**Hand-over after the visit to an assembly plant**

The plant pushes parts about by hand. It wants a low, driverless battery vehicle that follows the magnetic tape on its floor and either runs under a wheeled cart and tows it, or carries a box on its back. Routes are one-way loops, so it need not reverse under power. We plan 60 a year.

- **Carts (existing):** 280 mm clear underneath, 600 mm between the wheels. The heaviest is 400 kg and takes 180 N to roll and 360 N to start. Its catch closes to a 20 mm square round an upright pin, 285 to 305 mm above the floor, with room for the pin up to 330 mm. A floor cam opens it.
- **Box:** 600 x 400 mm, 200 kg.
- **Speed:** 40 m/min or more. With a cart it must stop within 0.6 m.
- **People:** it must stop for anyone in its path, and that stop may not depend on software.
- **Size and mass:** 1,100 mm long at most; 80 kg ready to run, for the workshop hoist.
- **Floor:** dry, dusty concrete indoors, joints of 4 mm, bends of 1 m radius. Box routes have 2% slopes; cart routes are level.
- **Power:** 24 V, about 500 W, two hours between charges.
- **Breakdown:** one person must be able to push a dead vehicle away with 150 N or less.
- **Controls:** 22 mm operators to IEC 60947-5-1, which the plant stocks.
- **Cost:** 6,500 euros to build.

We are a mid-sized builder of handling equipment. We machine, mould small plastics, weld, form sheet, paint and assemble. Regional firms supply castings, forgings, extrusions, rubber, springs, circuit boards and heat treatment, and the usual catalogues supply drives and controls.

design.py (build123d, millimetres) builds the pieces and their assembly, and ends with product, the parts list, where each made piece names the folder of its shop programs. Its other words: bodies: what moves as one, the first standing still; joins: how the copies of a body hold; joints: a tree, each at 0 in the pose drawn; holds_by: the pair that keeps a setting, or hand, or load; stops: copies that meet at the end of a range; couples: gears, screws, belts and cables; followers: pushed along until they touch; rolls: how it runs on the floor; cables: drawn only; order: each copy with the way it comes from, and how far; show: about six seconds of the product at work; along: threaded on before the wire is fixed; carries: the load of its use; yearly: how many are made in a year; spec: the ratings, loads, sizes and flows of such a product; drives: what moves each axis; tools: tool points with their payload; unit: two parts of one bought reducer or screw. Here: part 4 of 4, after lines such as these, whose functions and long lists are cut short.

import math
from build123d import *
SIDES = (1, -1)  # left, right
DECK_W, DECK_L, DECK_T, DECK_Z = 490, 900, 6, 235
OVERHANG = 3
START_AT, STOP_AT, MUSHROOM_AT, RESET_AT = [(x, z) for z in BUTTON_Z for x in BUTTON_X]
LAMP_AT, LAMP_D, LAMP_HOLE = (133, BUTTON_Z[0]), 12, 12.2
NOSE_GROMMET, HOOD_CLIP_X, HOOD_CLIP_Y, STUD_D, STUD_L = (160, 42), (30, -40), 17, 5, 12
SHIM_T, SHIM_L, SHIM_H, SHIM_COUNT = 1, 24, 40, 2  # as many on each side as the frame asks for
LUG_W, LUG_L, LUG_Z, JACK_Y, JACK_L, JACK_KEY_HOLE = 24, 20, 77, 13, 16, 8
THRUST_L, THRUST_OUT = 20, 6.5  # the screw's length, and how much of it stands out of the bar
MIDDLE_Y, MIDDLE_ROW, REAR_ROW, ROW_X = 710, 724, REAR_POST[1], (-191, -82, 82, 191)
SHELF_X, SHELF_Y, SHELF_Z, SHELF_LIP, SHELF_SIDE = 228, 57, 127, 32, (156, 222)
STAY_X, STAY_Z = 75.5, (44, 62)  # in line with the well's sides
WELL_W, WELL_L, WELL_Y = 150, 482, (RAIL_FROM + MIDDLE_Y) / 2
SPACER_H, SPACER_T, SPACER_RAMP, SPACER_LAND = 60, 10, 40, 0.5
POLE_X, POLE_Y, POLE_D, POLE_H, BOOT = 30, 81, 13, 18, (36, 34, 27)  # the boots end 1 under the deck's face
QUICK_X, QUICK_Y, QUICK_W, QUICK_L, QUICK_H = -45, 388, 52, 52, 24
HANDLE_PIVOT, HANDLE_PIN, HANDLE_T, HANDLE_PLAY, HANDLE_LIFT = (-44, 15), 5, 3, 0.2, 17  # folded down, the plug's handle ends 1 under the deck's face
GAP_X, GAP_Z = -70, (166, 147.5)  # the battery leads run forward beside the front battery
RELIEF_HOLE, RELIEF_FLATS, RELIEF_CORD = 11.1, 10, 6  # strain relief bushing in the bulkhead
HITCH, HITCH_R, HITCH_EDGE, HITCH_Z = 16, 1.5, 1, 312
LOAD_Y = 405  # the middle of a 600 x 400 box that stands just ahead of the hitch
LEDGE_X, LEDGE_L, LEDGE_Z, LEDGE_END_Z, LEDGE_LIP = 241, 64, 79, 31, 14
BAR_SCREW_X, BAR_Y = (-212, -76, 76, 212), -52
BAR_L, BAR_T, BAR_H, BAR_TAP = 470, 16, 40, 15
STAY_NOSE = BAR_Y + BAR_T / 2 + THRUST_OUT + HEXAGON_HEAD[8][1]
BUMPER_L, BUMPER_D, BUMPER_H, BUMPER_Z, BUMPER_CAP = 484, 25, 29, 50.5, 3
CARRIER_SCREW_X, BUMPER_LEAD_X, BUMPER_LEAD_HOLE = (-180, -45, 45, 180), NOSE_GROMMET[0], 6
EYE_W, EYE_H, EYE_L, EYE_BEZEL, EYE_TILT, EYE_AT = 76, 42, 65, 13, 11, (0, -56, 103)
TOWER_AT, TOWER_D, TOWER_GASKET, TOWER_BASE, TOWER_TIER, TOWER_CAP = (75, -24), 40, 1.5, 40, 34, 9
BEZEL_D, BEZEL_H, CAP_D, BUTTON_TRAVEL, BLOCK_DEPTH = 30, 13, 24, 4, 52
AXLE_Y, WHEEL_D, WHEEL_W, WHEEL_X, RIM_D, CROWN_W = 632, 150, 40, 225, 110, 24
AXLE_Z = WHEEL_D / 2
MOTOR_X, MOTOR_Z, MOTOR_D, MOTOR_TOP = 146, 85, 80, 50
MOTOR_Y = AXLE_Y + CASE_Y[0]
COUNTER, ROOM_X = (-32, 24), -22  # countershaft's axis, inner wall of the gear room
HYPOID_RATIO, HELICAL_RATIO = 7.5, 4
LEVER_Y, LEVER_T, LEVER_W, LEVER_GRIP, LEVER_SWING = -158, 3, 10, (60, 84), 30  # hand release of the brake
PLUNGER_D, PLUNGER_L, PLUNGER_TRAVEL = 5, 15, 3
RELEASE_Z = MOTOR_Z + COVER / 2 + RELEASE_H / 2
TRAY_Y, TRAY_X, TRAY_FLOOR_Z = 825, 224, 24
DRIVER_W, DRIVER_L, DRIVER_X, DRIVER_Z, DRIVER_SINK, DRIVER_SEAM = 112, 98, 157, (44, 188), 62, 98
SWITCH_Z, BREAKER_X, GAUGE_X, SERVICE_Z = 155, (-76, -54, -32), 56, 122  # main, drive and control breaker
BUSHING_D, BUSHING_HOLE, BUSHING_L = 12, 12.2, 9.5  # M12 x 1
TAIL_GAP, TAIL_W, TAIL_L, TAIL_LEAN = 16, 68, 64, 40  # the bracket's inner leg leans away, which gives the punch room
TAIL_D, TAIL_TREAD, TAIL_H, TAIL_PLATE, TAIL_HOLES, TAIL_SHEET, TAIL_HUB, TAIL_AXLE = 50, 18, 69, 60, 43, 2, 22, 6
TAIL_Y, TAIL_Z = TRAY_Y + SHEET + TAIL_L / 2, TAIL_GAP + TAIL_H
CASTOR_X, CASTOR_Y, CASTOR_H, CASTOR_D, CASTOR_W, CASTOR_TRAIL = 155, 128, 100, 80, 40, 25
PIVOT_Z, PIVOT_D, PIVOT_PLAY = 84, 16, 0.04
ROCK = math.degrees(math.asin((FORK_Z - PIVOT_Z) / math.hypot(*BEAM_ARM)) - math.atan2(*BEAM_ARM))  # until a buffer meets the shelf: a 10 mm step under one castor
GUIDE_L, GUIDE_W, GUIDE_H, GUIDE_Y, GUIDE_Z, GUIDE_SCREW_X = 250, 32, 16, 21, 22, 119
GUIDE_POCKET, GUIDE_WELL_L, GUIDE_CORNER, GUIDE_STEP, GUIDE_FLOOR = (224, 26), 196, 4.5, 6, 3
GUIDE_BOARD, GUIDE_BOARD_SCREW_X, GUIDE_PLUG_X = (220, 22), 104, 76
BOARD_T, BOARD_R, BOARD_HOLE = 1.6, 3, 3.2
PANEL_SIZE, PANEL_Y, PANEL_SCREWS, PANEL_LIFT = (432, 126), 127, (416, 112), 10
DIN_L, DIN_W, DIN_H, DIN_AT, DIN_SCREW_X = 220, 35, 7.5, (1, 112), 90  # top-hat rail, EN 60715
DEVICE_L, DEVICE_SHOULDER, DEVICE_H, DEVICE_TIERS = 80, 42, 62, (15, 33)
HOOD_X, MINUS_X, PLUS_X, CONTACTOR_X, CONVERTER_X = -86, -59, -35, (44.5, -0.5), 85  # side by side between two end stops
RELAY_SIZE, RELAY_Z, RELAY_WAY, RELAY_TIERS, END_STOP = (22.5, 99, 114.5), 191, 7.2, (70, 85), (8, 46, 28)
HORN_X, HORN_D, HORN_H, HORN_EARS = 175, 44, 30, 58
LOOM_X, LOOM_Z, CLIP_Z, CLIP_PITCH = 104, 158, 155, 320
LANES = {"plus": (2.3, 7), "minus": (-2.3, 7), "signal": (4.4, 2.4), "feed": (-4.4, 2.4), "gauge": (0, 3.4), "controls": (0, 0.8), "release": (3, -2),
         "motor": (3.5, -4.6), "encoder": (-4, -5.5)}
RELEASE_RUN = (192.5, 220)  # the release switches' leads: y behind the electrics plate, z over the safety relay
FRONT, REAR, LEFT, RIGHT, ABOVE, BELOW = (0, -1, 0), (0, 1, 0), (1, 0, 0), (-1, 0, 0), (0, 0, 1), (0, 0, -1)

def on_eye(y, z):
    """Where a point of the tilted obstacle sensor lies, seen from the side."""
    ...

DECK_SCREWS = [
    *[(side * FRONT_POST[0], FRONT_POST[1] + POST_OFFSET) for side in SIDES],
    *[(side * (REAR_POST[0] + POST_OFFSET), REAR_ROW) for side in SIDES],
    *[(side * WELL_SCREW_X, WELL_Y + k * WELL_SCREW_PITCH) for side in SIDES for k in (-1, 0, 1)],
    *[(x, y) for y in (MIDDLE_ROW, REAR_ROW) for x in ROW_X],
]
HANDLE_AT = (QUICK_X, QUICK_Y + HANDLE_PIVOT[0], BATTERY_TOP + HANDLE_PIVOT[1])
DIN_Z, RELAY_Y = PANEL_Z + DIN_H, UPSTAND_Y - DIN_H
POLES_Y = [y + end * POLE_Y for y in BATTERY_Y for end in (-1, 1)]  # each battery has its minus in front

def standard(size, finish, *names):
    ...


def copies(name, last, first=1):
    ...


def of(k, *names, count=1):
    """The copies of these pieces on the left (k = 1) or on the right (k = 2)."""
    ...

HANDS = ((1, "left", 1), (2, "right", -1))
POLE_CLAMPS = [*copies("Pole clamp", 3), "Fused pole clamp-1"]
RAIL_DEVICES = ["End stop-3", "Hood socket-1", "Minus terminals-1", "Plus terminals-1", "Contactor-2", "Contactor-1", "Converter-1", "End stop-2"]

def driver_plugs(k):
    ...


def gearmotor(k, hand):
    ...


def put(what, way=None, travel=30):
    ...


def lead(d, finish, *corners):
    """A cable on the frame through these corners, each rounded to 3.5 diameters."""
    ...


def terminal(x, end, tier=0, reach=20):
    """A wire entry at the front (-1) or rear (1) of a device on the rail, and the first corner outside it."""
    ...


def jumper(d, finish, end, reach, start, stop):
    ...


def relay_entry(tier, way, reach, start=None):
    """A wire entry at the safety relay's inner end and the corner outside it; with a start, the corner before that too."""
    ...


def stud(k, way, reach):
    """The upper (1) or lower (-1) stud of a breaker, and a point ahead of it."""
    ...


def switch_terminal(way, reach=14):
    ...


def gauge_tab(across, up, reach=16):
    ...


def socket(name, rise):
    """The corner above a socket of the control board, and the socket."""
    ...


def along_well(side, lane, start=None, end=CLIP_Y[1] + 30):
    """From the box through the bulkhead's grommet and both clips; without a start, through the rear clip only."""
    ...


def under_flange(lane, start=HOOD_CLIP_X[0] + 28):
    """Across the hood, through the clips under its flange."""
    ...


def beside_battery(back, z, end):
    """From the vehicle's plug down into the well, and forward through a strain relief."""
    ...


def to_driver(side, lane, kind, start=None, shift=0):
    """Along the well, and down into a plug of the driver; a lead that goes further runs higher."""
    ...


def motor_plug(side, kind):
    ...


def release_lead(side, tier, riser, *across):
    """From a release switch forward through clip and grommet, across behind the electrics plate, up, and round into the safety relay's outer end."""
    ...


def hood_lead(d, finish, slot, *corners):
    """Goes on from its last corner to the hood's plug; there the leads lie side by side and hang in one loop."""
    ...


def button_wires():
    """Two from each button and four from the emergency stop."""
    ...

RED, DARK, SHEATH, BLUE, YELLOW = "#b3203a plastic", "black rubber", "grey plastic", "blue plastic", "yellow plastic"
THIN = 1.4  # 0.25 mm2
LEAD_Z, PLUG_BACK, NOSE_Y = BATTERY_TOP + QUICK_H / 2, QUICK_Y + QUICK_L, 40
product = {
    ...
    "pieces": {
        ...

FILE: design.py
        # Screws that go into metal without a wedge-lock washer are set with medium-strength thread locker.
        **standard("ISO4017 M4x12", "zinc steel", "Sensor screw"),  # an open spanner reaches these between sensor and tower
        **standard(f"ISO4017 M8x{THRUST_L}", "zinc steel", "Thrust screw"),  # run out against the stays and locked, by open spanners from below
        **standard("ISO4035 M8", "zinc steel", "Thrust nut"),
        **standard(f"ISO4026 M8x{JACK_L}", "blackened steel", "Jack screw"),  # set until the flange is level with the corner posts
        **standard("ISO7380 M4x8", "zinc steel", "Plate screw", "Rail screw", "Horn screw", "Bracket screw"),
        **standard("ISO7380 M4x10", "zinc steel", "Pin screw"),
        **standard("ISO7380 M5x8", "zinc steel", "Clip screw", "Ledge screw"),
        **standard("ISO7380 M5x10", "zinc steel", "Driver screw", "Hanger screw"),
        **standard("ISO7380 M6x12", "blackened steel", "Hood screw", "Bar screw", "Fork screw", "Tail screw"),
        **standard("ISO7380 M6x16", "blackened steel", "Deck screw"),
        **standard("ISO7380 M6x20", "blackened steel", "Block screw", "Hub screw"),
        **standard("ISO7045 M3x6", "stainless steel", "Board screw", "Guide board screw"),
        **standard("ISO7045 M3x12", "stainless steel", "Tower screw"),
        **standard("ISO7045 M3x20", "stainless steel", "Tower cap screw"),
        **standard("ISO4762 M4x12", "stainless steel", "Nose screw", "Guide screw"),
        **standard("ISO4762 M4x25", "zinc steel", "Carrier screw"),
        **standard("ISO4762 M8x16", "blackened steel", "Castor screw"),
        **standard("ISO4762 M8x20", "blackened steel", "End screw"),  # tightened to 14 N m
        **standard("ISO4762 M8x25", "blackened steel", "Mount screw", "Hitch screw"),
        **standard("ISO7089 M4", "stainless steel", "Nose washer", "Sensor washer"),
        **standard("ISO7089 M5", "zinc steel", "Hanger washer"),
        **standard("ISO7089 M6", "zinc steel", "Tail washer"),
        **standard("ISO7040 M5", "zinc steel", "Stud nut"),
        **standard("STUD M5x12", "zinc steel", "Clip stud"),
        **standard("CLINCH M4", "zinc steel", "Plate nut", "Bracket nut", "Nose nut"),
        **standard("CLINCH M5", "zinc steel", "Clip nut", "Ledge nut"),
        **standard("CLINCH M6", "zinc steel", "Well nut", "Tail nut"),
        **standard("STANDOFF M3x10", "zinc steel", "Board post"),
    },
    "bodies": {
        "frame": ["Deck-1"],
        "rocker": ["Rocker beam-1", "Pivot block-1", *copies("Pivot bush", 2), *copies("Block screw", 4), *copies("Castor plate", 2),
                   *copies("Castor washer", 8), *copies("Castor screw", 8), *copies("Buffer plate", 2), *copies("Buffer rubber", 2)],
        **{f"{hand} {body}": members for k, hand, _ in HANDS for body, members in {
            "wheel": [*of(k, "Tyre", "Wheel centre", "Wheel hub", "Wheel key", "End washer", "Lock washer", "End screw", "Output shaft"),
                      *of(k, "Hub washer", "Hub screw", count=4), *of(k, "Output bearing inner ring", count=2)],
            "countershaft": [*of(k, "Countershaft"), *of(k, "Counter bearing inner ring", count=2)],
            "rotor": [*of(k, "Rotor", "Brake disc", "Encoder disc"), *of(k, "Rotor bearing inner ring", count=2)],
            "castor": of(k, "Castor fork"),
            "castor wheel": of(k, "Castor wheel"),
            "tail wheel": of(k, "Tail wheel"),
            "brake release": of(k, "Brake lever"),
            "release plunger": of(k, "Release plunger"),
        }.items()},
        "plug handle": ["Plug handle-1"],
        "start": ["Start button-1"], "stop": ["Stop button-1"], "reset": ["Reset button-1"], "emergency stop": ["Emergency stop head-1"], "main switch": ["Main switch knob-1"],
    },
    "joins": [
        *[[a, b, "weld"] for k, _, _ in HANDS for a, b in (  # MAG fillets, in a jig
            (f"Corner post-{k}", "Front member-1"), (f"Corner post-{k}", f"Side rail-{k}"), (f"Corner post-{k + 2}", f"Side rail-{k}"),
            (f"Corner post-{k + 2}", "Rear member-1"), ("Middle member-1", f"Side rail-{k}"), (f"Well side-{k}", "Front member-1"),
            (f"Well side-{k}", "Middle member-1"), (f"Well side-{k}", "Battery tray-1"), (f"Well side-{k}", "Bulkhead-1"),
            ("Shelf-1", f"Corner post-{k}"), ("Driver tray-1", f"Side rail-{k}"), (f"Bumper stay-{k}", "Shelf-1"), (f"Bumper stay-{k}", "Bulkhead-1"),
            (f"Tail bracket-{k}", "Driver tray-1"), (f"Tail bracket-{k}", "Rear member-1"), (f"Skirt-{k}", f"Side rail-{k}"),
            *[(gusset, part) for gusset in of(k, "Gusset", count=2) for part in of(k, "Well side", "Side rail", "Motor plate")])],
        ["Bulkhead-1", "Front member-1", "weld"], ["Shelf-1", "Bulkhead-1", "weld"], ["Driver tray-1", "Rear member-1", "weld"],
        *[["Front panel-1", side, "weld"] for side in copies("Side panel", 2)],  # TIG corners, ground flush
        *[["Front panel-1", lug, "weld"] for lug in copies("Hood lug", 2)],
        ["Hitch post-1", "Hitch foot-1", "weld"],
        *[[nut, f"Well side-{k}", "press"] for k, _, _ in HANDS for nut in of(k, "Well nut", count=3) + of(k, "Clip nut", count=2)],
        *[[nut, f"Tail bracket-{k}", "press"] for k, _, _ in HANDS for nut in of(k, "Tail nut", count=4)],
        *[[nut, "Ledge-1", "press"] for nut in copies("Ledge nut", 4) + copies("Bracket nut", 2)],
        *[[nut, "Electrics plate-1", "press"] for nut in copies("Plate nut", 6) + copies("Board post", 4)],
        *[[insert, "Front panel-1", "press"] for insert in ["Nose nut-1", *copies("Clip stud", 2)]],
        ["Lamp lens-1", "Lamp body-1", "press"], ["Circlip-1", "Pivot pin-1", "snap"],
        *[[bush, "Pivot block-1", "press"] for bush in copies("Pivot bush", 2)],
        *[[grommet, "Bulkhead-1", "snap"] for grommet in copies("Grommet", 2) + copies("Strain relief", 2)], ["Grommet-3", "Front panel-1", "snap"],
        *[[device, "Mounting rail-1", "snap"] for device in RAIL_DEVICES], *[[device, "Relay rail-1", "snap"] for device in ("Safety relay-1", "End stop-1")],
        # Each plug is pushed home and then held by its own latch
        *[[plug, f"Driver case-{k}", "press"] for k, _, _ in HANDS for plug in driver_plugs(k)],
        *[[plug, f"Motor frame-{k}", "press"] for k, _, _ in HANDS for plug in of(k, "Motor plug", "Encoder plug")],
        *[[*of(k, "Release plug", "Release switch"), "press"] for k, _, _ in HANDS], ["Hood plug-1", "Hood socket-1", "press"],
        ["Battery pad-1", "Battery tray-1", "glue"], *[[f"Battery spacer-{k}", f"Well side-{k}", "glue"] for k in (1, 2)],
        *[[sign, "Deck-1", "glue"] for sign in copies("Step sign", 4)],
        *[[*of(k, "Buffer rubber", "Buffer plate"), "glue"] for k in (1, 2)],  # bonded by their maker
        *[[battery, "Battery pad-1", "rests"] for battery in copies("Battery", 2)],
        *[[clamp, battery, "clamp"] for clamp, battery in zip(POLE_CLAMPS, sorted(2 * copies("Battery", 2)))],
        ["Battery plug-1", "Battery-1", "rests"],  # its four leads keep it there; the two halves pull apart for charging
    ],
    "joints": [
        # The rocker has no setting: the floor holds it level, and it tilts only where the floor is uneven
        {"name": "rocker", "type": "hinge", "on": "frame", "moves": "rocker", "at": [0, CASTOR_Y, PIVOT_Z], "axis": REAR, "range": [-ROCK, ROCK], "holds_by": "load"},
        *[{"name": f"{hand} {body}", "type": "hinge", "on": on, "moves": f"{hand} {body}", "at": at, "axis": axis} for _, hand, side in HANDS for body, on, at, axis in (
            ("wheel", "frame", [side * WHEEL_X, AXLE_Y, AXLE_Z], LEFT),
            ("countershaft", "frame", [side * MOTOR_X, AXLE_Y + COUNTER[0], AXLE_Z + COUNTER[1]], LEFT),
            ("rotor", "frame", [side * MOTOR_X, MOTOR_Y, MOTOR_Z], (0, side, 0)),
            ("castor", "rocker", [side * CASTOR_X, CASTOR_Y, CASTOR_H], ABOVE),
            ("castor wheel", f"{hand} castor", [side * CASTOR_X, CASTOR_Y + CASTOR_TRAIL, CASTOR_D / 2], LEFT),
            ("tail wheel", "frame", [side * DRIVER_X, TAIL_Y, TAIL_GAP + TAIL_D / 2], LEFT))],
        # With both levers pulled out from under the skirts, a dead vehicle is pushed away with about 80 N. It can't be reset until both are back.
        *[{"name": f"{hand} brake release", "type": "hinge", "on": "frame", "moves": f"{hand} brake release", "at": [side * MOTOR_X, MOTOR_Y + LEVER_Y, MOTOR_Z],
           "axis": (0, side, 0), "range": [0, LEVER_SWING], "holds_by": of(k, "Brake lever", "Brake")} for k, hand, side in HANDS],
        *[{"name": f"{hand} release plunger", "type": "slide", "on": "frame", "moves": f"{hand} release plunger", "at": [side * (MOTOR_X - LEVER_W / 2), MOTOR_Y + LEVER_Y, RELEASE_Z],
           "axis": (side, 0, 0), "range": [0, PLUNGER_TRAVEL]} for _, hand, side in HANDS],
        {"name": "plug handle", "type": "hinge", "on": "frame", "moves": "plug handle", "at": HANDLE_AT, "axis": LEFT, "range": [-HANDLE_LIFT, 0],
         "holds_by": ["Plug handle-1", "Vehicle plug-1"]},
        # The buttons spring back; the emergency stop latches, and is turned to let go
        *[{"name": name, "type": "slide", "on": "frame", "moves": name, "at": [x, -BEZEL_H, z], "axis": REAR, "range": [0, BUTTON_TRAVEL]}
          for name, (x, z) in (("start", START_AT), ("stop", STOP_AT), ("reset", RESET_AT), ("emergency stop", MUSHROOM_AT))],
        {"name": "main switch", "type": "hinge", "on": "frame", "moves": "main switch", "at": [0, TRAY_Y, SWITCH_Z], "axis": REAR, "range": [0, 90],
         "holds_by": ["Main switch knob-1", "Main switch barrel-1"]},
    ],
    "stops": [*[{"joint": "rocker", "at": -side * ROCK, "between": [f"Buffer rubber-{k}", "Shelf-1"]} for k, _, side in HANDS],
              {"joint": "plug handle", "at": -HANDLE_LIFT, "between": ["Plug handle-1", "Battery plug-1"]}],
    "followers": [{"joint": f"{hand} release plunger", "between": of(k, "Release plunger", "Brake lever"), "toward": 1} for k, hand, _ in HANDS],
    "couples": [couple for k, hand, _ in HANDS for couple in (
        {"follows": f"{hand} countershaft", "drive": f"{hand} wheel", "ratio": -HELICAL_RATIO, "between": of(k, "Countershaft", "Output shaft"), "unit": True},
        {"follows": f"{hand} rotor", "drive": f"{hand} countershaft", "ratio": HYPOID_RATIO, "between": of(k, "Rotor", "Countershaft"), "unit": True})],
    # 0.64 N m at 3000 rpm, 30:1 and 80% efficiency give 15 N m at 100 rpm, which is 47 m/min. Both wheels pull 400 N:
    # a cart of 400 kg asks 180 N to roll and 150 N more to gain 0.3 m/s2, and 200 kg on the deck ask 200 N to gain as much up a slope of 2%.
    # Empty, 554 N stand on the drive wheels; the pull adds to that, so the cart's 360 N at starting need a friction of 0.46.
    # The empty vehicle's tyres slip at about 540 N. On a floor with more grip its nose lifts from 555 N, until the tail wheels touch at 4 degrees.
    "drives": [{"joint": f"{hand} wheel", "by": of(k, "Stator", "Rotor"), "rated": 15, "peak": 22, "speed": 600, "brake": True} for k, hand, _ in HANDS],
    "rolls": {"along": FRONT, "wheels": [[f"{hand} {body}", f"{tyre}-{k}"] for k, hand, _ in HANDS for body, tyre in (("wheel", "Tyre"), ("castor wheel", "Castor wheel"))]},
    # The rocker leaves all roll to the drive wheels, so the load's window narrows toward the castors: its centre stays within 30 of the middle line
    # at y = 250, widening to 100 from y = 450 to 600. That takes in every place of a 600 x 400 box on the deck ahead of the hitch.
    # With 200 kg in it the lighter drive wheel carries 340 N or more, and 130 N at 2.3 m/s2 of braking; a castor 97 kg at most, and 119 in braking.
    "tools": [{"on": "Deck-1", "at": [0, LOAD_Y, DECK_Z], "payload_kg": 200}],
    "carries": [{"on": ["Deck-1"], "newtons": 1960}],
    # Rails
    #   24 V battery, 36 Ah: two batteries in series > terminal fuse 60 A > quick plug > main breaker 50 A; 10 mm2. The minus goes to the minus terminals.
    #   24 V drives, 20 A running, 32 A peak: drive breaker > contactor 1 > contactor 2 > plus terminals > each driver; 4 mm2.
    #   24 V controls, 1 A: control breaker > main switch > gauge > converter > safety relay and control board; 1 mm2, into a JST VH at the board.
    #     At 30% of charge the gauge warns the board, which flashes the lamp, sounds the horn and ends the round; at 20% it cuts this rail, and so the drives too.
    #   5 V logic, 0.2 A: the control board's regulator > microcontroller and guide board. All leads to the board's JST XH sockets are 0.25 mm2 at most.
    # Loads and inputs
    #   Each motor and its brake: its driver, by the 7 mm lead. Each encoder: its driver, by the 5 mm lead. Each fan: inside its driver.
    #   Each driver's speed, run, alarm and pulse lines: control board, by the 5 mm signal lead. A strap in the signal plug fixes its direction.
    #   Safety relay: each of its outputs feeds one contactor's coil; without drive power the brakes close. It closes only while the blue feedback loop
    #     through both contactors' mirror contacts is closed.
    #     Emergency stop, bumper and reset button, by the first 4 mm yellow lead, and each brake's release switch, by a 3 mm yellow lead: these stops latch,
    #     and the reset is refused while a lever is out or a switch unplugged.
    #     The obstacle sensor's stop output, by the second 4 mm yellow lead: this stop ends by itself 2 s after the zone is clear; the horn sounds before it moves.
    #   Start, stop (which opens), the sensor's warning zones, guide board, gauge and the relay's two signal contacts: inputs of the control board.
    #     Tower, lamp, horn and the sensor's two zone inputs: its outputs.
    #   The board is programmed through the service socket. All that sits on the hood comes off with the hood's plug.
    # Stopping from 47 m/min takes 0.48 m with the cart, delays included, so the sensor's long stop zone is 0.7 m; its warning zones, from 2 m, bring
    # the vehicle down to 9 m/min first. From a floor marker ahead of a cart the board slows to 9 m/min, which stops in 35 mm, and picks the short zone
    # of 0.15 m: there the beam is at z = 153, 82 under the deck, and passes under the cart. The same line caps both drivers' speed without software.
    # The bumper is the last guard. All guards look forward, so the vehicle never backs under power: a floor cam trips the cart's catch, and it drives on out.
    "cables": [
        lead(6, RED, (QUICK_X - 13, PLUG_BACK, LEAD_Z), (QUICK_X - 13, 490, LEAD_Z), (-8, 595, LEAD_Z + 12), (POLE_X - 10, POLES_Y[3] - BOOT[1] / 2, LEAD_Z + 7)),
        lead(6, DARK, (QUICK_X + 13, PLUG_BACK, LEAD_Z), (QUICK_X + 13, WELL_Y, LEAD_Z), (POLE_X + 28, WELL_Y, LEAD_Z), (POLE_X + 28, 360, LEAD_Z),
             (POLE_X, 310, LEAD_Z), (POLE_X, POLES_Y[0] + BOOT[1] / 2, LEAD_Z)),
        lead(6, DARK, (POLE_X, POLES_Y[1] + BOOT[1] / 2, LEAD_Z + 7), (POLE_X - 6, WELL_Y, LEAD_Z + 7), (POLE_X, POLES_Y[2] - BOOT[1] / 2, LEAD_Z + 7)),  # series link
        lead(RELIEF_CORD, DARK, *beside_battery(20, GAP_Z[1], 187), *terminal(MINUS_X - 8, 1, 0, 12)[::-1]),
        lead(RELIEF_CORD, RED, *beside_battery(36, GAP_Z[0], 175), *along_well(1, "feed", 181, 722), *stud(0, 1, 36)[::-1]),
        *[lead(4, RED, stud(k, -1, -5)[1], stud(k + 1, -1, -5)[1]) for k in (0, 1)],  # links between the lower studs
        lead(4, RED, *terminal(CONTACTOR_X[0], 1, 0, 14), (10, 186, CLIP_Z - 5), *along_well(-1, "feed", 186, 716), (-60, 735, 160), *stud(1, 1, 12)[::-1]),
        jumper(4, RED, -1, 18, (CONTACTOR_X[0], 0), (CONTACTOR_X[1], 0)),
        jumper(4, RED, 1, 16, (CONTACTOR_X[1], 0), (PLUS_X, 0)),
        *[lead(4, finish, *terminal(x + side * 8, 1, 1, reach), *to_driver(side, lane, "supply", DIN_AT[1] + DEVICE_L / 2 + reach, shift))
          for side in SIDES for lane, finish, x, reach, shift in (("plus", RED, PLUS_X, 22, 2.5), ("minus", DARK, MINUS_X, 28, -2.5))],
        *[lead(d, DARK, *motor_plug(side, kind), *to_driver(side, kind, kind)) for side in SIDES for d, kind in ((7, "motor"), (5, "encoder"))],

        lead(2.5, RED, *stud(2, 1, 12), *switch_terminal(-1)[::-1]),
        lead(2.5, RED, *switch_terminal(1), *gauge_tab(-1, 1)[::-1]),
        lead(2.5, RED, *terminal(CONVERTER_X + 10, 1, 0, 8), *along_well(1, "controls", 172, 732), *gauge_tab(1, -1, 30)[::-1]),
        lead(2.5, DARK, *terminal(CONVERTER_X, 1, 0, 12), *along_well(1, "gauge", 180, 745), *gauge_tab(1, 1)[::-1]),
        jumper(2.5, DARK, -1, 26, (MINUS_X, 0), (CONVERTER_X - 10, 0)),
        lead(3, SHEATH, *terminal(CONVERTER_X, 1, 1, 12), *relay_entry(0, -1, 12, 163)[::-1]),
        lead(4, SHEATH, *terminal(CONVERTER_X - 10, 1, 1, 16), (CONVERTER_X - 30, 167, 206), (-90, 167, 206), *socket("supply", 206)),

        *[lead(4, YELLOW, *terminal(HOOD_X, -1, tier, 15), (MINUS_X + 8, 58, RELAY_Z + tier * RELAY_WAY), *relay_entry(1, tier, 15, 58)[::-1]) for tier in (0, 1)],
        release_lead(1, 1, 204), release_lead(-1, 0, 210, (-90, RELEASE_RUN[0], SHELF_Z + 6)),
        jumper(2, BLUE, -1, 9, (HOOD_X + 10, 1), (CONTACTOR_X[1] - 12, 1)),  # feedback loop
        jumper(2, BLUE, -1, 9, (CONTACTOR_X[1] + 12, 1), (CONTACTOR_X[0] - 12, 1)),
        lead(2, BLUE, *terminal(CONTACTOR_X[0] + 12, -1, 1, 9), *relay_entry(1, -1, 10, 64)[::-1]),
        lead(3, SHEATH, *relay_entry(0, 0, 12), (CONVERTER_X + 23, 144, 200), (CONTACTOR_X[0] + 12, 144, 200), (CONTACTOR_X[0] + 12, 144, DIN_Z + DEVICE_SHOULDER - 2)),  # coils
        jumper(2, SHEATH, 1, 9, (CONTACTOR_X[0] - 12, 1), (CONTACTOR_X[1] + 12, 1)),

        lead(3, SHEATH, *relay_entry(0, 1, 12), (CONVERTER_X + 23, RELAY_Y - RELAY_TIERS[0], 222), (-60, 146, 222), *socket("relay", 222)),
        lead(3, SHEATH, (HORN_X - HORN_D / 2, PANEL_Y, 155), (115, PANEL_Y, 155), (115, PANEL_Y, 215), *socket("horn", 215)),
        lead(5, SHEATH, *terminal(HOOD_X - 10, -1, 1, 18), (-130, 55, 180), *socket("hood", 180)),
        lead(5, SHEATH, *socket("right", 184)[::-1], (-135, 163, 184), *to_driver(-1, "signal", "signal", 164)),
        lead(5, SHEATH, *socket("left", 198)[::-1], (-105, 186, 198), (60, 186, 198), (113, 172, 198), (113, 172, CLIP_Z + LANES["signal"][1]), *to_driver(1, "signal", "signal", 199)),
        *[lead(d, finish, *socket("gauge", 178)[::-1], (-209, 130, 178), (-209, 187, 178), (-209, 187, CLIP_Z - 4), (-LOOM_X, 187, CLIP_Z - 4),
               *along_well(-1, "controls", 202, 742), *gauge_tab(across, -1, 36)[::-1])
          for d, finish, across in ((2.5, SHEATH, -1), (THIN, BLUE, 0))],  # the second core leaves the sheath for the warning contact's other tab
        lead(3, SHEATH, *socket("service", 190)[::-1], (-125, 151, 190), (-LOOM_X, 157, 190), *along_well(-1, "gauge", 157, 750), (0, 765, SERVICE_Z), (0, TRAY_Y - BUSHING_L, SERVICE_Z)),
        lead(5, SHEATH, (GUIDE_PLUG_X - 12, GUIDE_Y, GUIDE_Z + GUIDE_STEP + BOARD_T + 2), (GUIDE_PLUG_X - 12, GUIDE_Y, 55), (GUIDE_PLUG_X - 12, NOSE_Y, 95),
             (GUIDE_PLUG_X - 12, NOSE_Y, 207), (40, 80, 207), (-90, 80, 207), *socket("guide", 207)),

        *button_wires(),
        *[hood_lead(THIN, finish, slot, (LAMP_AT[0], 24, z), (LAMP_AT[0], NOSE_Y - 8, z), *under_flange(lane))
          for lane, finish, slot, z in (("lamp minus", DARK, 0.5, LAMP_AT[1] + 2), ("lamp plus", RED, 2, LAMP_AT[1] - 2))],
        hood_lead(3.5, DARK, 4.5, (BUMPER_LEAD_X, -LEDGE_L - 9, BUMPER_Z), (BUMPER_LEAD_X, -36, BUMPER_Z), (BUMPER_LEAD_X, -14, NOSE_GROMMET[1] + 3),
                  (BUMPER_LEAD_X, 28, NOSE_GROMMET[1] + 3), (BUMPER_LEAD_X, 28, 175), *under_flange("bumper", 90)),
        hood_lead(4, SHEATH, 8.5, (*TOWER_AT, LEDGE_Z + TOWER_GASKET), (*TOWER_AT, STAY_Z[1] + 4), (100, TOWER_AT[1], STAY_Z[1] + 4), (130, TOWER_AT[1], NOSE_GROMMET[1] - 3),
                  (NOSE_GROMMET[0], TOWER_AT[1], NOSE_GROMMET[1] - 3), (NOSE_GROMMET[0], NOSE_Y, NOSE_GROMMET[1] - 3), (NOSE_GROMMET[0], NOSE_Y, 194),
                  (110, NOSE_Y, 194), *under_flange("tower")),
        hood_lead(4, DARK, 12.5, (0, *on_eye(EYE_L, EYE_H / 2)), (0, *on_eye(EYE_L + 26, EYE_H / 2)), *under_flange("eye", 0)),
    ],
    "order": [
        *[{"group": f"{hand} well side", "steps": [put(of(k, "Well side")), put(of(k, "Well nut", count=3), BELOW, 8), put(of(k, "Clip nut", count=2), (-side, 0, 0), 10)]}
          for k, hand, side in HANDS],
        *[{"group": f"{hand} tail bracket", "steps": [put(of(k, "Tail bracket")), put(of(k, "Tail nut", count=4), ABOVE, 10)]} for k, hand, _ in HANDS],
        {"group": "frame", "steps": [
            put("Front member-1"), put("Corner post-1", LEFT), put("Corner post-2", RIGHT), put(copies("Side rail", 2), REAR), put("Middle member-1", ABOVE, 50),
            put(copies("Corner post", 4, 3), REAR), put("Rear member-1", ABOVE, 50), *[put(f"@{hand} well side", BELOW, 60) for _, hand, _ in HANDS],
            put("Battery tray-1", BELOW, 120), put(copies("Gusset", 4), BELOW, 220), put(copies("Motor plate", 2), BELOW, 170), put("Bulkhead-1", BELOW, 170),
            put("Shelf-1", FRONT), put(copies("Bumper stay", 2), BELOW, 80), put("Driver tray-1", BELOW, 210),
            *[put(f"@{hand} tail bracket", REAR, 70) for _, hand, _ in HANDS], put("Skirt-1", LEFT), put("Skirt-2", RIGHT)]},
        put("@frame"),
        put("Battery pad-1", ABOVE, 210),
        *[step for k, _, side in HANDS for step in (
            {"put": of(k, "Battery spacer"), "path": [[-side * SPACER_T, 0, 0], [0, 0, 210]]},
            put(of(k, "Cable clip", count=2), (side, 0, 0)), put(of(k, "Clip screw", count=2), (side, 0, 0)))],
        put(copies("Grommet", 2), FRONT), put(copies("Strain relief", 2), FRONT, 10),
        {"group": "rocker", "steps": [
            put("Pivot block-1"), put("Pivot bush-1", FRONT), put("Pivot bush-2", REAR), put("Rocker beam-1", ABOVE), put(copies("Block screw", 4), ABOVE),
            *[put(of(k, "Buffer plate", "Buffer rubber"), ABOVE, 15) for k in (1, 2)],
            put("Rocker fork-1", ABOVE, 60), put("Pivot pin-1", FRONT, 110), put("Pin screw-1", FRONT), put("Circlip-1", REAR, 10)]},
        {"put": ["@rocker"], "path": [[0, 0, -1], [460, 0, 0]]}, put(copies("Fork screw", 4), ABOVE),
        *[put(of(k, "Castor plate", "Castor fork", "Castor wheel"), BELOW, 80) for k in (1, 2)],
        put(copies("Castor washer", 8), BELOW, 15), put(copies("Castor screw", 8), BELOW, 15),
        *[step for k, hand, side in HANDS for out in [(side, 0, 0)] for step in (
            {"put": of(k, "Driver case", "Driver heat sink", "Driver fan", "Fan guard"), "path": [[0, 0, -5], [side * 150, 0, 0]]}, put(of(k, "Driver screw", count=4), REAR),
            {"put": driver_plugs(k), "path": [[-side * 15, 0, 0], [0, 4, 0], [0, 0, 170]]},
            put(of(k, "Tail fork", "Tail wheel"), BELOW), put(of(k, "Tail washer", count=4), BELOW, 15), put(of(k, "Tail screw", count=4), BELOW, 15),
            put(gearmotor(k, hand), BELOW, 170), put(of(k, "Mount washer", count=4), ABOVE, 60), put(of(k, "Mount screw", count=4), ABOVE, 70),
            put(of(k, "Motor plug", "Encoder plug"), ABOVE, 15), put(of(k, "Release plug"), FRONT, 15), put(of(k, "Wheel key"), ABOVE, 10),
            {"group": f"{hand} wheel", "steps": [put(of(k, "Wheel centre", "Tyre")), put(of(k, "Wheel hub"), (-side, 0, 0), 45),
                                                 *[put(of(k, name, count=4), (-side, 0, 0)) for name in ("Hub washer", "Hub screw")]]},
            put(f"@{hand} wheel", out, 60), put(of(k, "End washer"), out), put(of(k, "Lock washer"), out), put(of(k, "End screw"), out))],
        put(["Main switch barrel-1", "Main switch knob-1"], REAR), put("Main switch nut-1", FRONT), put("Main switch contacts-1", FRONT, 15),
        {"put": [f"{name} breaker-1" for name in ("Main", "Drive", "Control")], "path": [[0, -25, 0], [0, 0, 110]]},
        {"put": ["Service socket-1"], "path": [[0, -35, 0], [0, 0, -110]]}, put(copies("Panel nut", 4), REAR),
        put("Battery gauge-1", REAR, 52), put("Gauge nut-1", FRONT, 52),
        put(copies("Plate standoff", 4), ABOVE),
        {"group": "electrics", "steps": [
            put("Electrics plate-1"), put(copies("Plate nut", 4) + copies("Board post", 4), BELOW, 15), put(copies("Plate nut", 6, 5), REAR, 10),
            put("Relay rail-1", FRONT), put(copies("Rail screw", 4, 3), FRONT), put("Mounting rail-1", ABOVE), put(copies("Rail screw", 2), ABOVE),
            *[{"put": [device], "path": [[2, 0, 0], [0, 0, 30]]} for device in RAIL_DEVICES],  # each is snapped on and pushed up to the one before
            put(["Horn-1", "Control board-1"], ABOVE), put(copies("Horn screw", 2) + copies("Board screw", 4), ABOVE)]},
        put("@electrics", ABOVE, 110), put(copies("Plate screw", 4), ABOVE), put("End stop-1", FRONT, 15), put("Safety relay-1", FRONT, 15),
        {"group": "bumper", "steps": [
            put("Bumper bar-1"), put(["Bumper carrier-1", "Bumper-1", "Bumper strip-1", *copies("Bumper cap", 2)], FRONT), put(copies("Carrier screw", 4), REAR),
            put(copies("Thrust nut", 2), REAR), put(copies("Thrust screw", 2), REAR)]},
        {"group": "ledge", "steps": [
            put("Ledge-1"), put(copies("Ledge nut", 4), FRONT, 10), put(copies("Bracket nut", 2), BELOW, 10), put("Sensor bracket-1", ABOVE), put(copies("Bracket screw", 2), ABOVE),
            put(["Obstacle sensor-1", "Sensor window-1"], ABOVE, 40),
            *[put(of(k, name, count=2), (side, 0, 0), 15) for k, _, side in HANDS for name in ("Sensor washer", "Sensor screw")],
            put([f"{part}-1" for part in ("Tower gasket", "Tower base", "Amber lens", "Red lens", "Tower cap")], ABOVE), put("Tower cap screw-1", ABOVE),
            put(copies("Tower screw", 3), BELOW, 15), put("@bumper", BELOW, 55), put(copies("Bar screw", 4), ABOVE)]},
        {"group": "guide sensor", "steps": [
            put("Guide case-1"), put("Guide board-1", ABOVE), put(copies("Guide board screw", 2), ABOVE), put("Guide bracket-1", ABOVE), put(copies("Guide screw", 2), ABOVE)]},
        put("@guide sensor", BELOW, 110), *[put(of(k, name, count=2), (side, 0, 0), 15) for k, _, side in HANDS for name in ("Hanger washer", "Hanger screw")],

        {"group": "hood", "steps": [
            put("Front panel-1"), put("Nose nut-1", BELOW, 10), put(copies("Clip stud", 2), ABOVE, 15), put(copies("Hood lug", 2), REAR),
            put("Side panel-1", LEFT), put("Side panel-2", RIGHT),
            put("Grommet-3", REAR), put(copies("Cable clip", 6, 5), BELOW, 15), put(copies("Stud nut", 2), BELOW, 15),
            *[put([f"Button barrel-{k}", f"{name} button-1"], FRONT) for k, name in enumerate(("Start", "Reset"), 1)], put(["Stop barrel-1", "Stop button-1"], FRONT),
            put(["Emergency stop barrel-1", "Emergency stop head-1"], FRONT), put(["Lamp body-1", "Lamp lens-1"], FRONT),
            put([*copies("Button nut", 2), "Stop nut-1", "Emergency stop nut-1", "Lamp nut-1"], REAR),
            put([*copies("Button contacts", 2), "Stop contacts-1", "Emergency stop contacts-1"], REAR), put("@ledge", FRONT, 60), put(copies("Ledge screw", 4), REAR)]},
        put("@hood", FRONT, 260), put(copies("Jack screw", 2), ABOVE), *[put(of(k + 1, "Hood shim", count=2), FRONT) for k in range(SHIM_COUNT)],
        put(copies("Hood screw", 2), LEFT), put(copies("Hood screw", 4, 3), RIGHT), put("Hood plug-1", ABOVE, 15),
        put("Rear panel-1", REAR), put(copies("Hood screw", 8, 5), REAR),
        put("Deck-1", ABOVE), put(copies("Deck screw", len(DECK_SCREWS)), ABOVE), put("Nose washer-1", ABOVE), put("Nose screw-1", ABOVE),
        put(copies("Step sign", 4), ABOVE),
        {"group": "hitch", "steps": [put("Hitch foot-1"), put("Hitch post-1", ABOVE)]},
        put("@hitch", ABOVE), put(copies("Hitch washer", 2), ABOVE), put(copies("Hitch screw", 2), ABOVE),
        *[put(of(k, "Battery", "Battery strap"), ABOVE, 220) for k in (1, 2)], put(POLE_CLAMPS, ABOVE, 40),
        put(["Battery plug-1", "Vehicle plug-1", "Plug handle-1"], ABOVE, 40),
    ],
    "show": [
        {"move": {"start": BUTTON_TRAVEL}, "seconds": 0.3},
        {"move": {"start": 0}, "light": True, "seconds": 0.3},
        {"move": {"roll": 800}, "seconds": 1.6},
        {"move": {"roll": 950}, "seconds": 1},
        {"move": {"roll": 1750}, "seconds": 1.6},
        {"move": {"stop": BUTTON_TRAVEL}, "seconds": 0.3},
        {"move": {"stop": 0}, "seconds": 0.3},
        {"move": {"left brake release": LEVER_SWING, "right brake release": LEVER_SWING}, "seconds": 0.6},
    ],
    "spec": {
        "size": [DECK_L + LEDGE_L + BUMPER_D - OVERHANG, None, HITCH_Z],
        "grams": 80000,
        "volts": 24,
        "watts": 500,
        "loads": [
            {"on": "Hitch post-1", "newtons": 590, "way": REAR, "at": [0, MIDDLE_ROW, HITCH_Z - 15]},  # both drives at their peak, against a cart that sticks
            {"on": "Bumper bar-1", "newtons": 590, "way": REAR, "at": [0, BAR_Y - BAR_T / 2, BUMPER_Z]},  # and against a wall
            {"on": "Bumper stay-1", "newtons": 2750, "way": REAR, "at": [STAY_X, STAY_NOSE, BUMPER_Z]},
        ],
    },
}
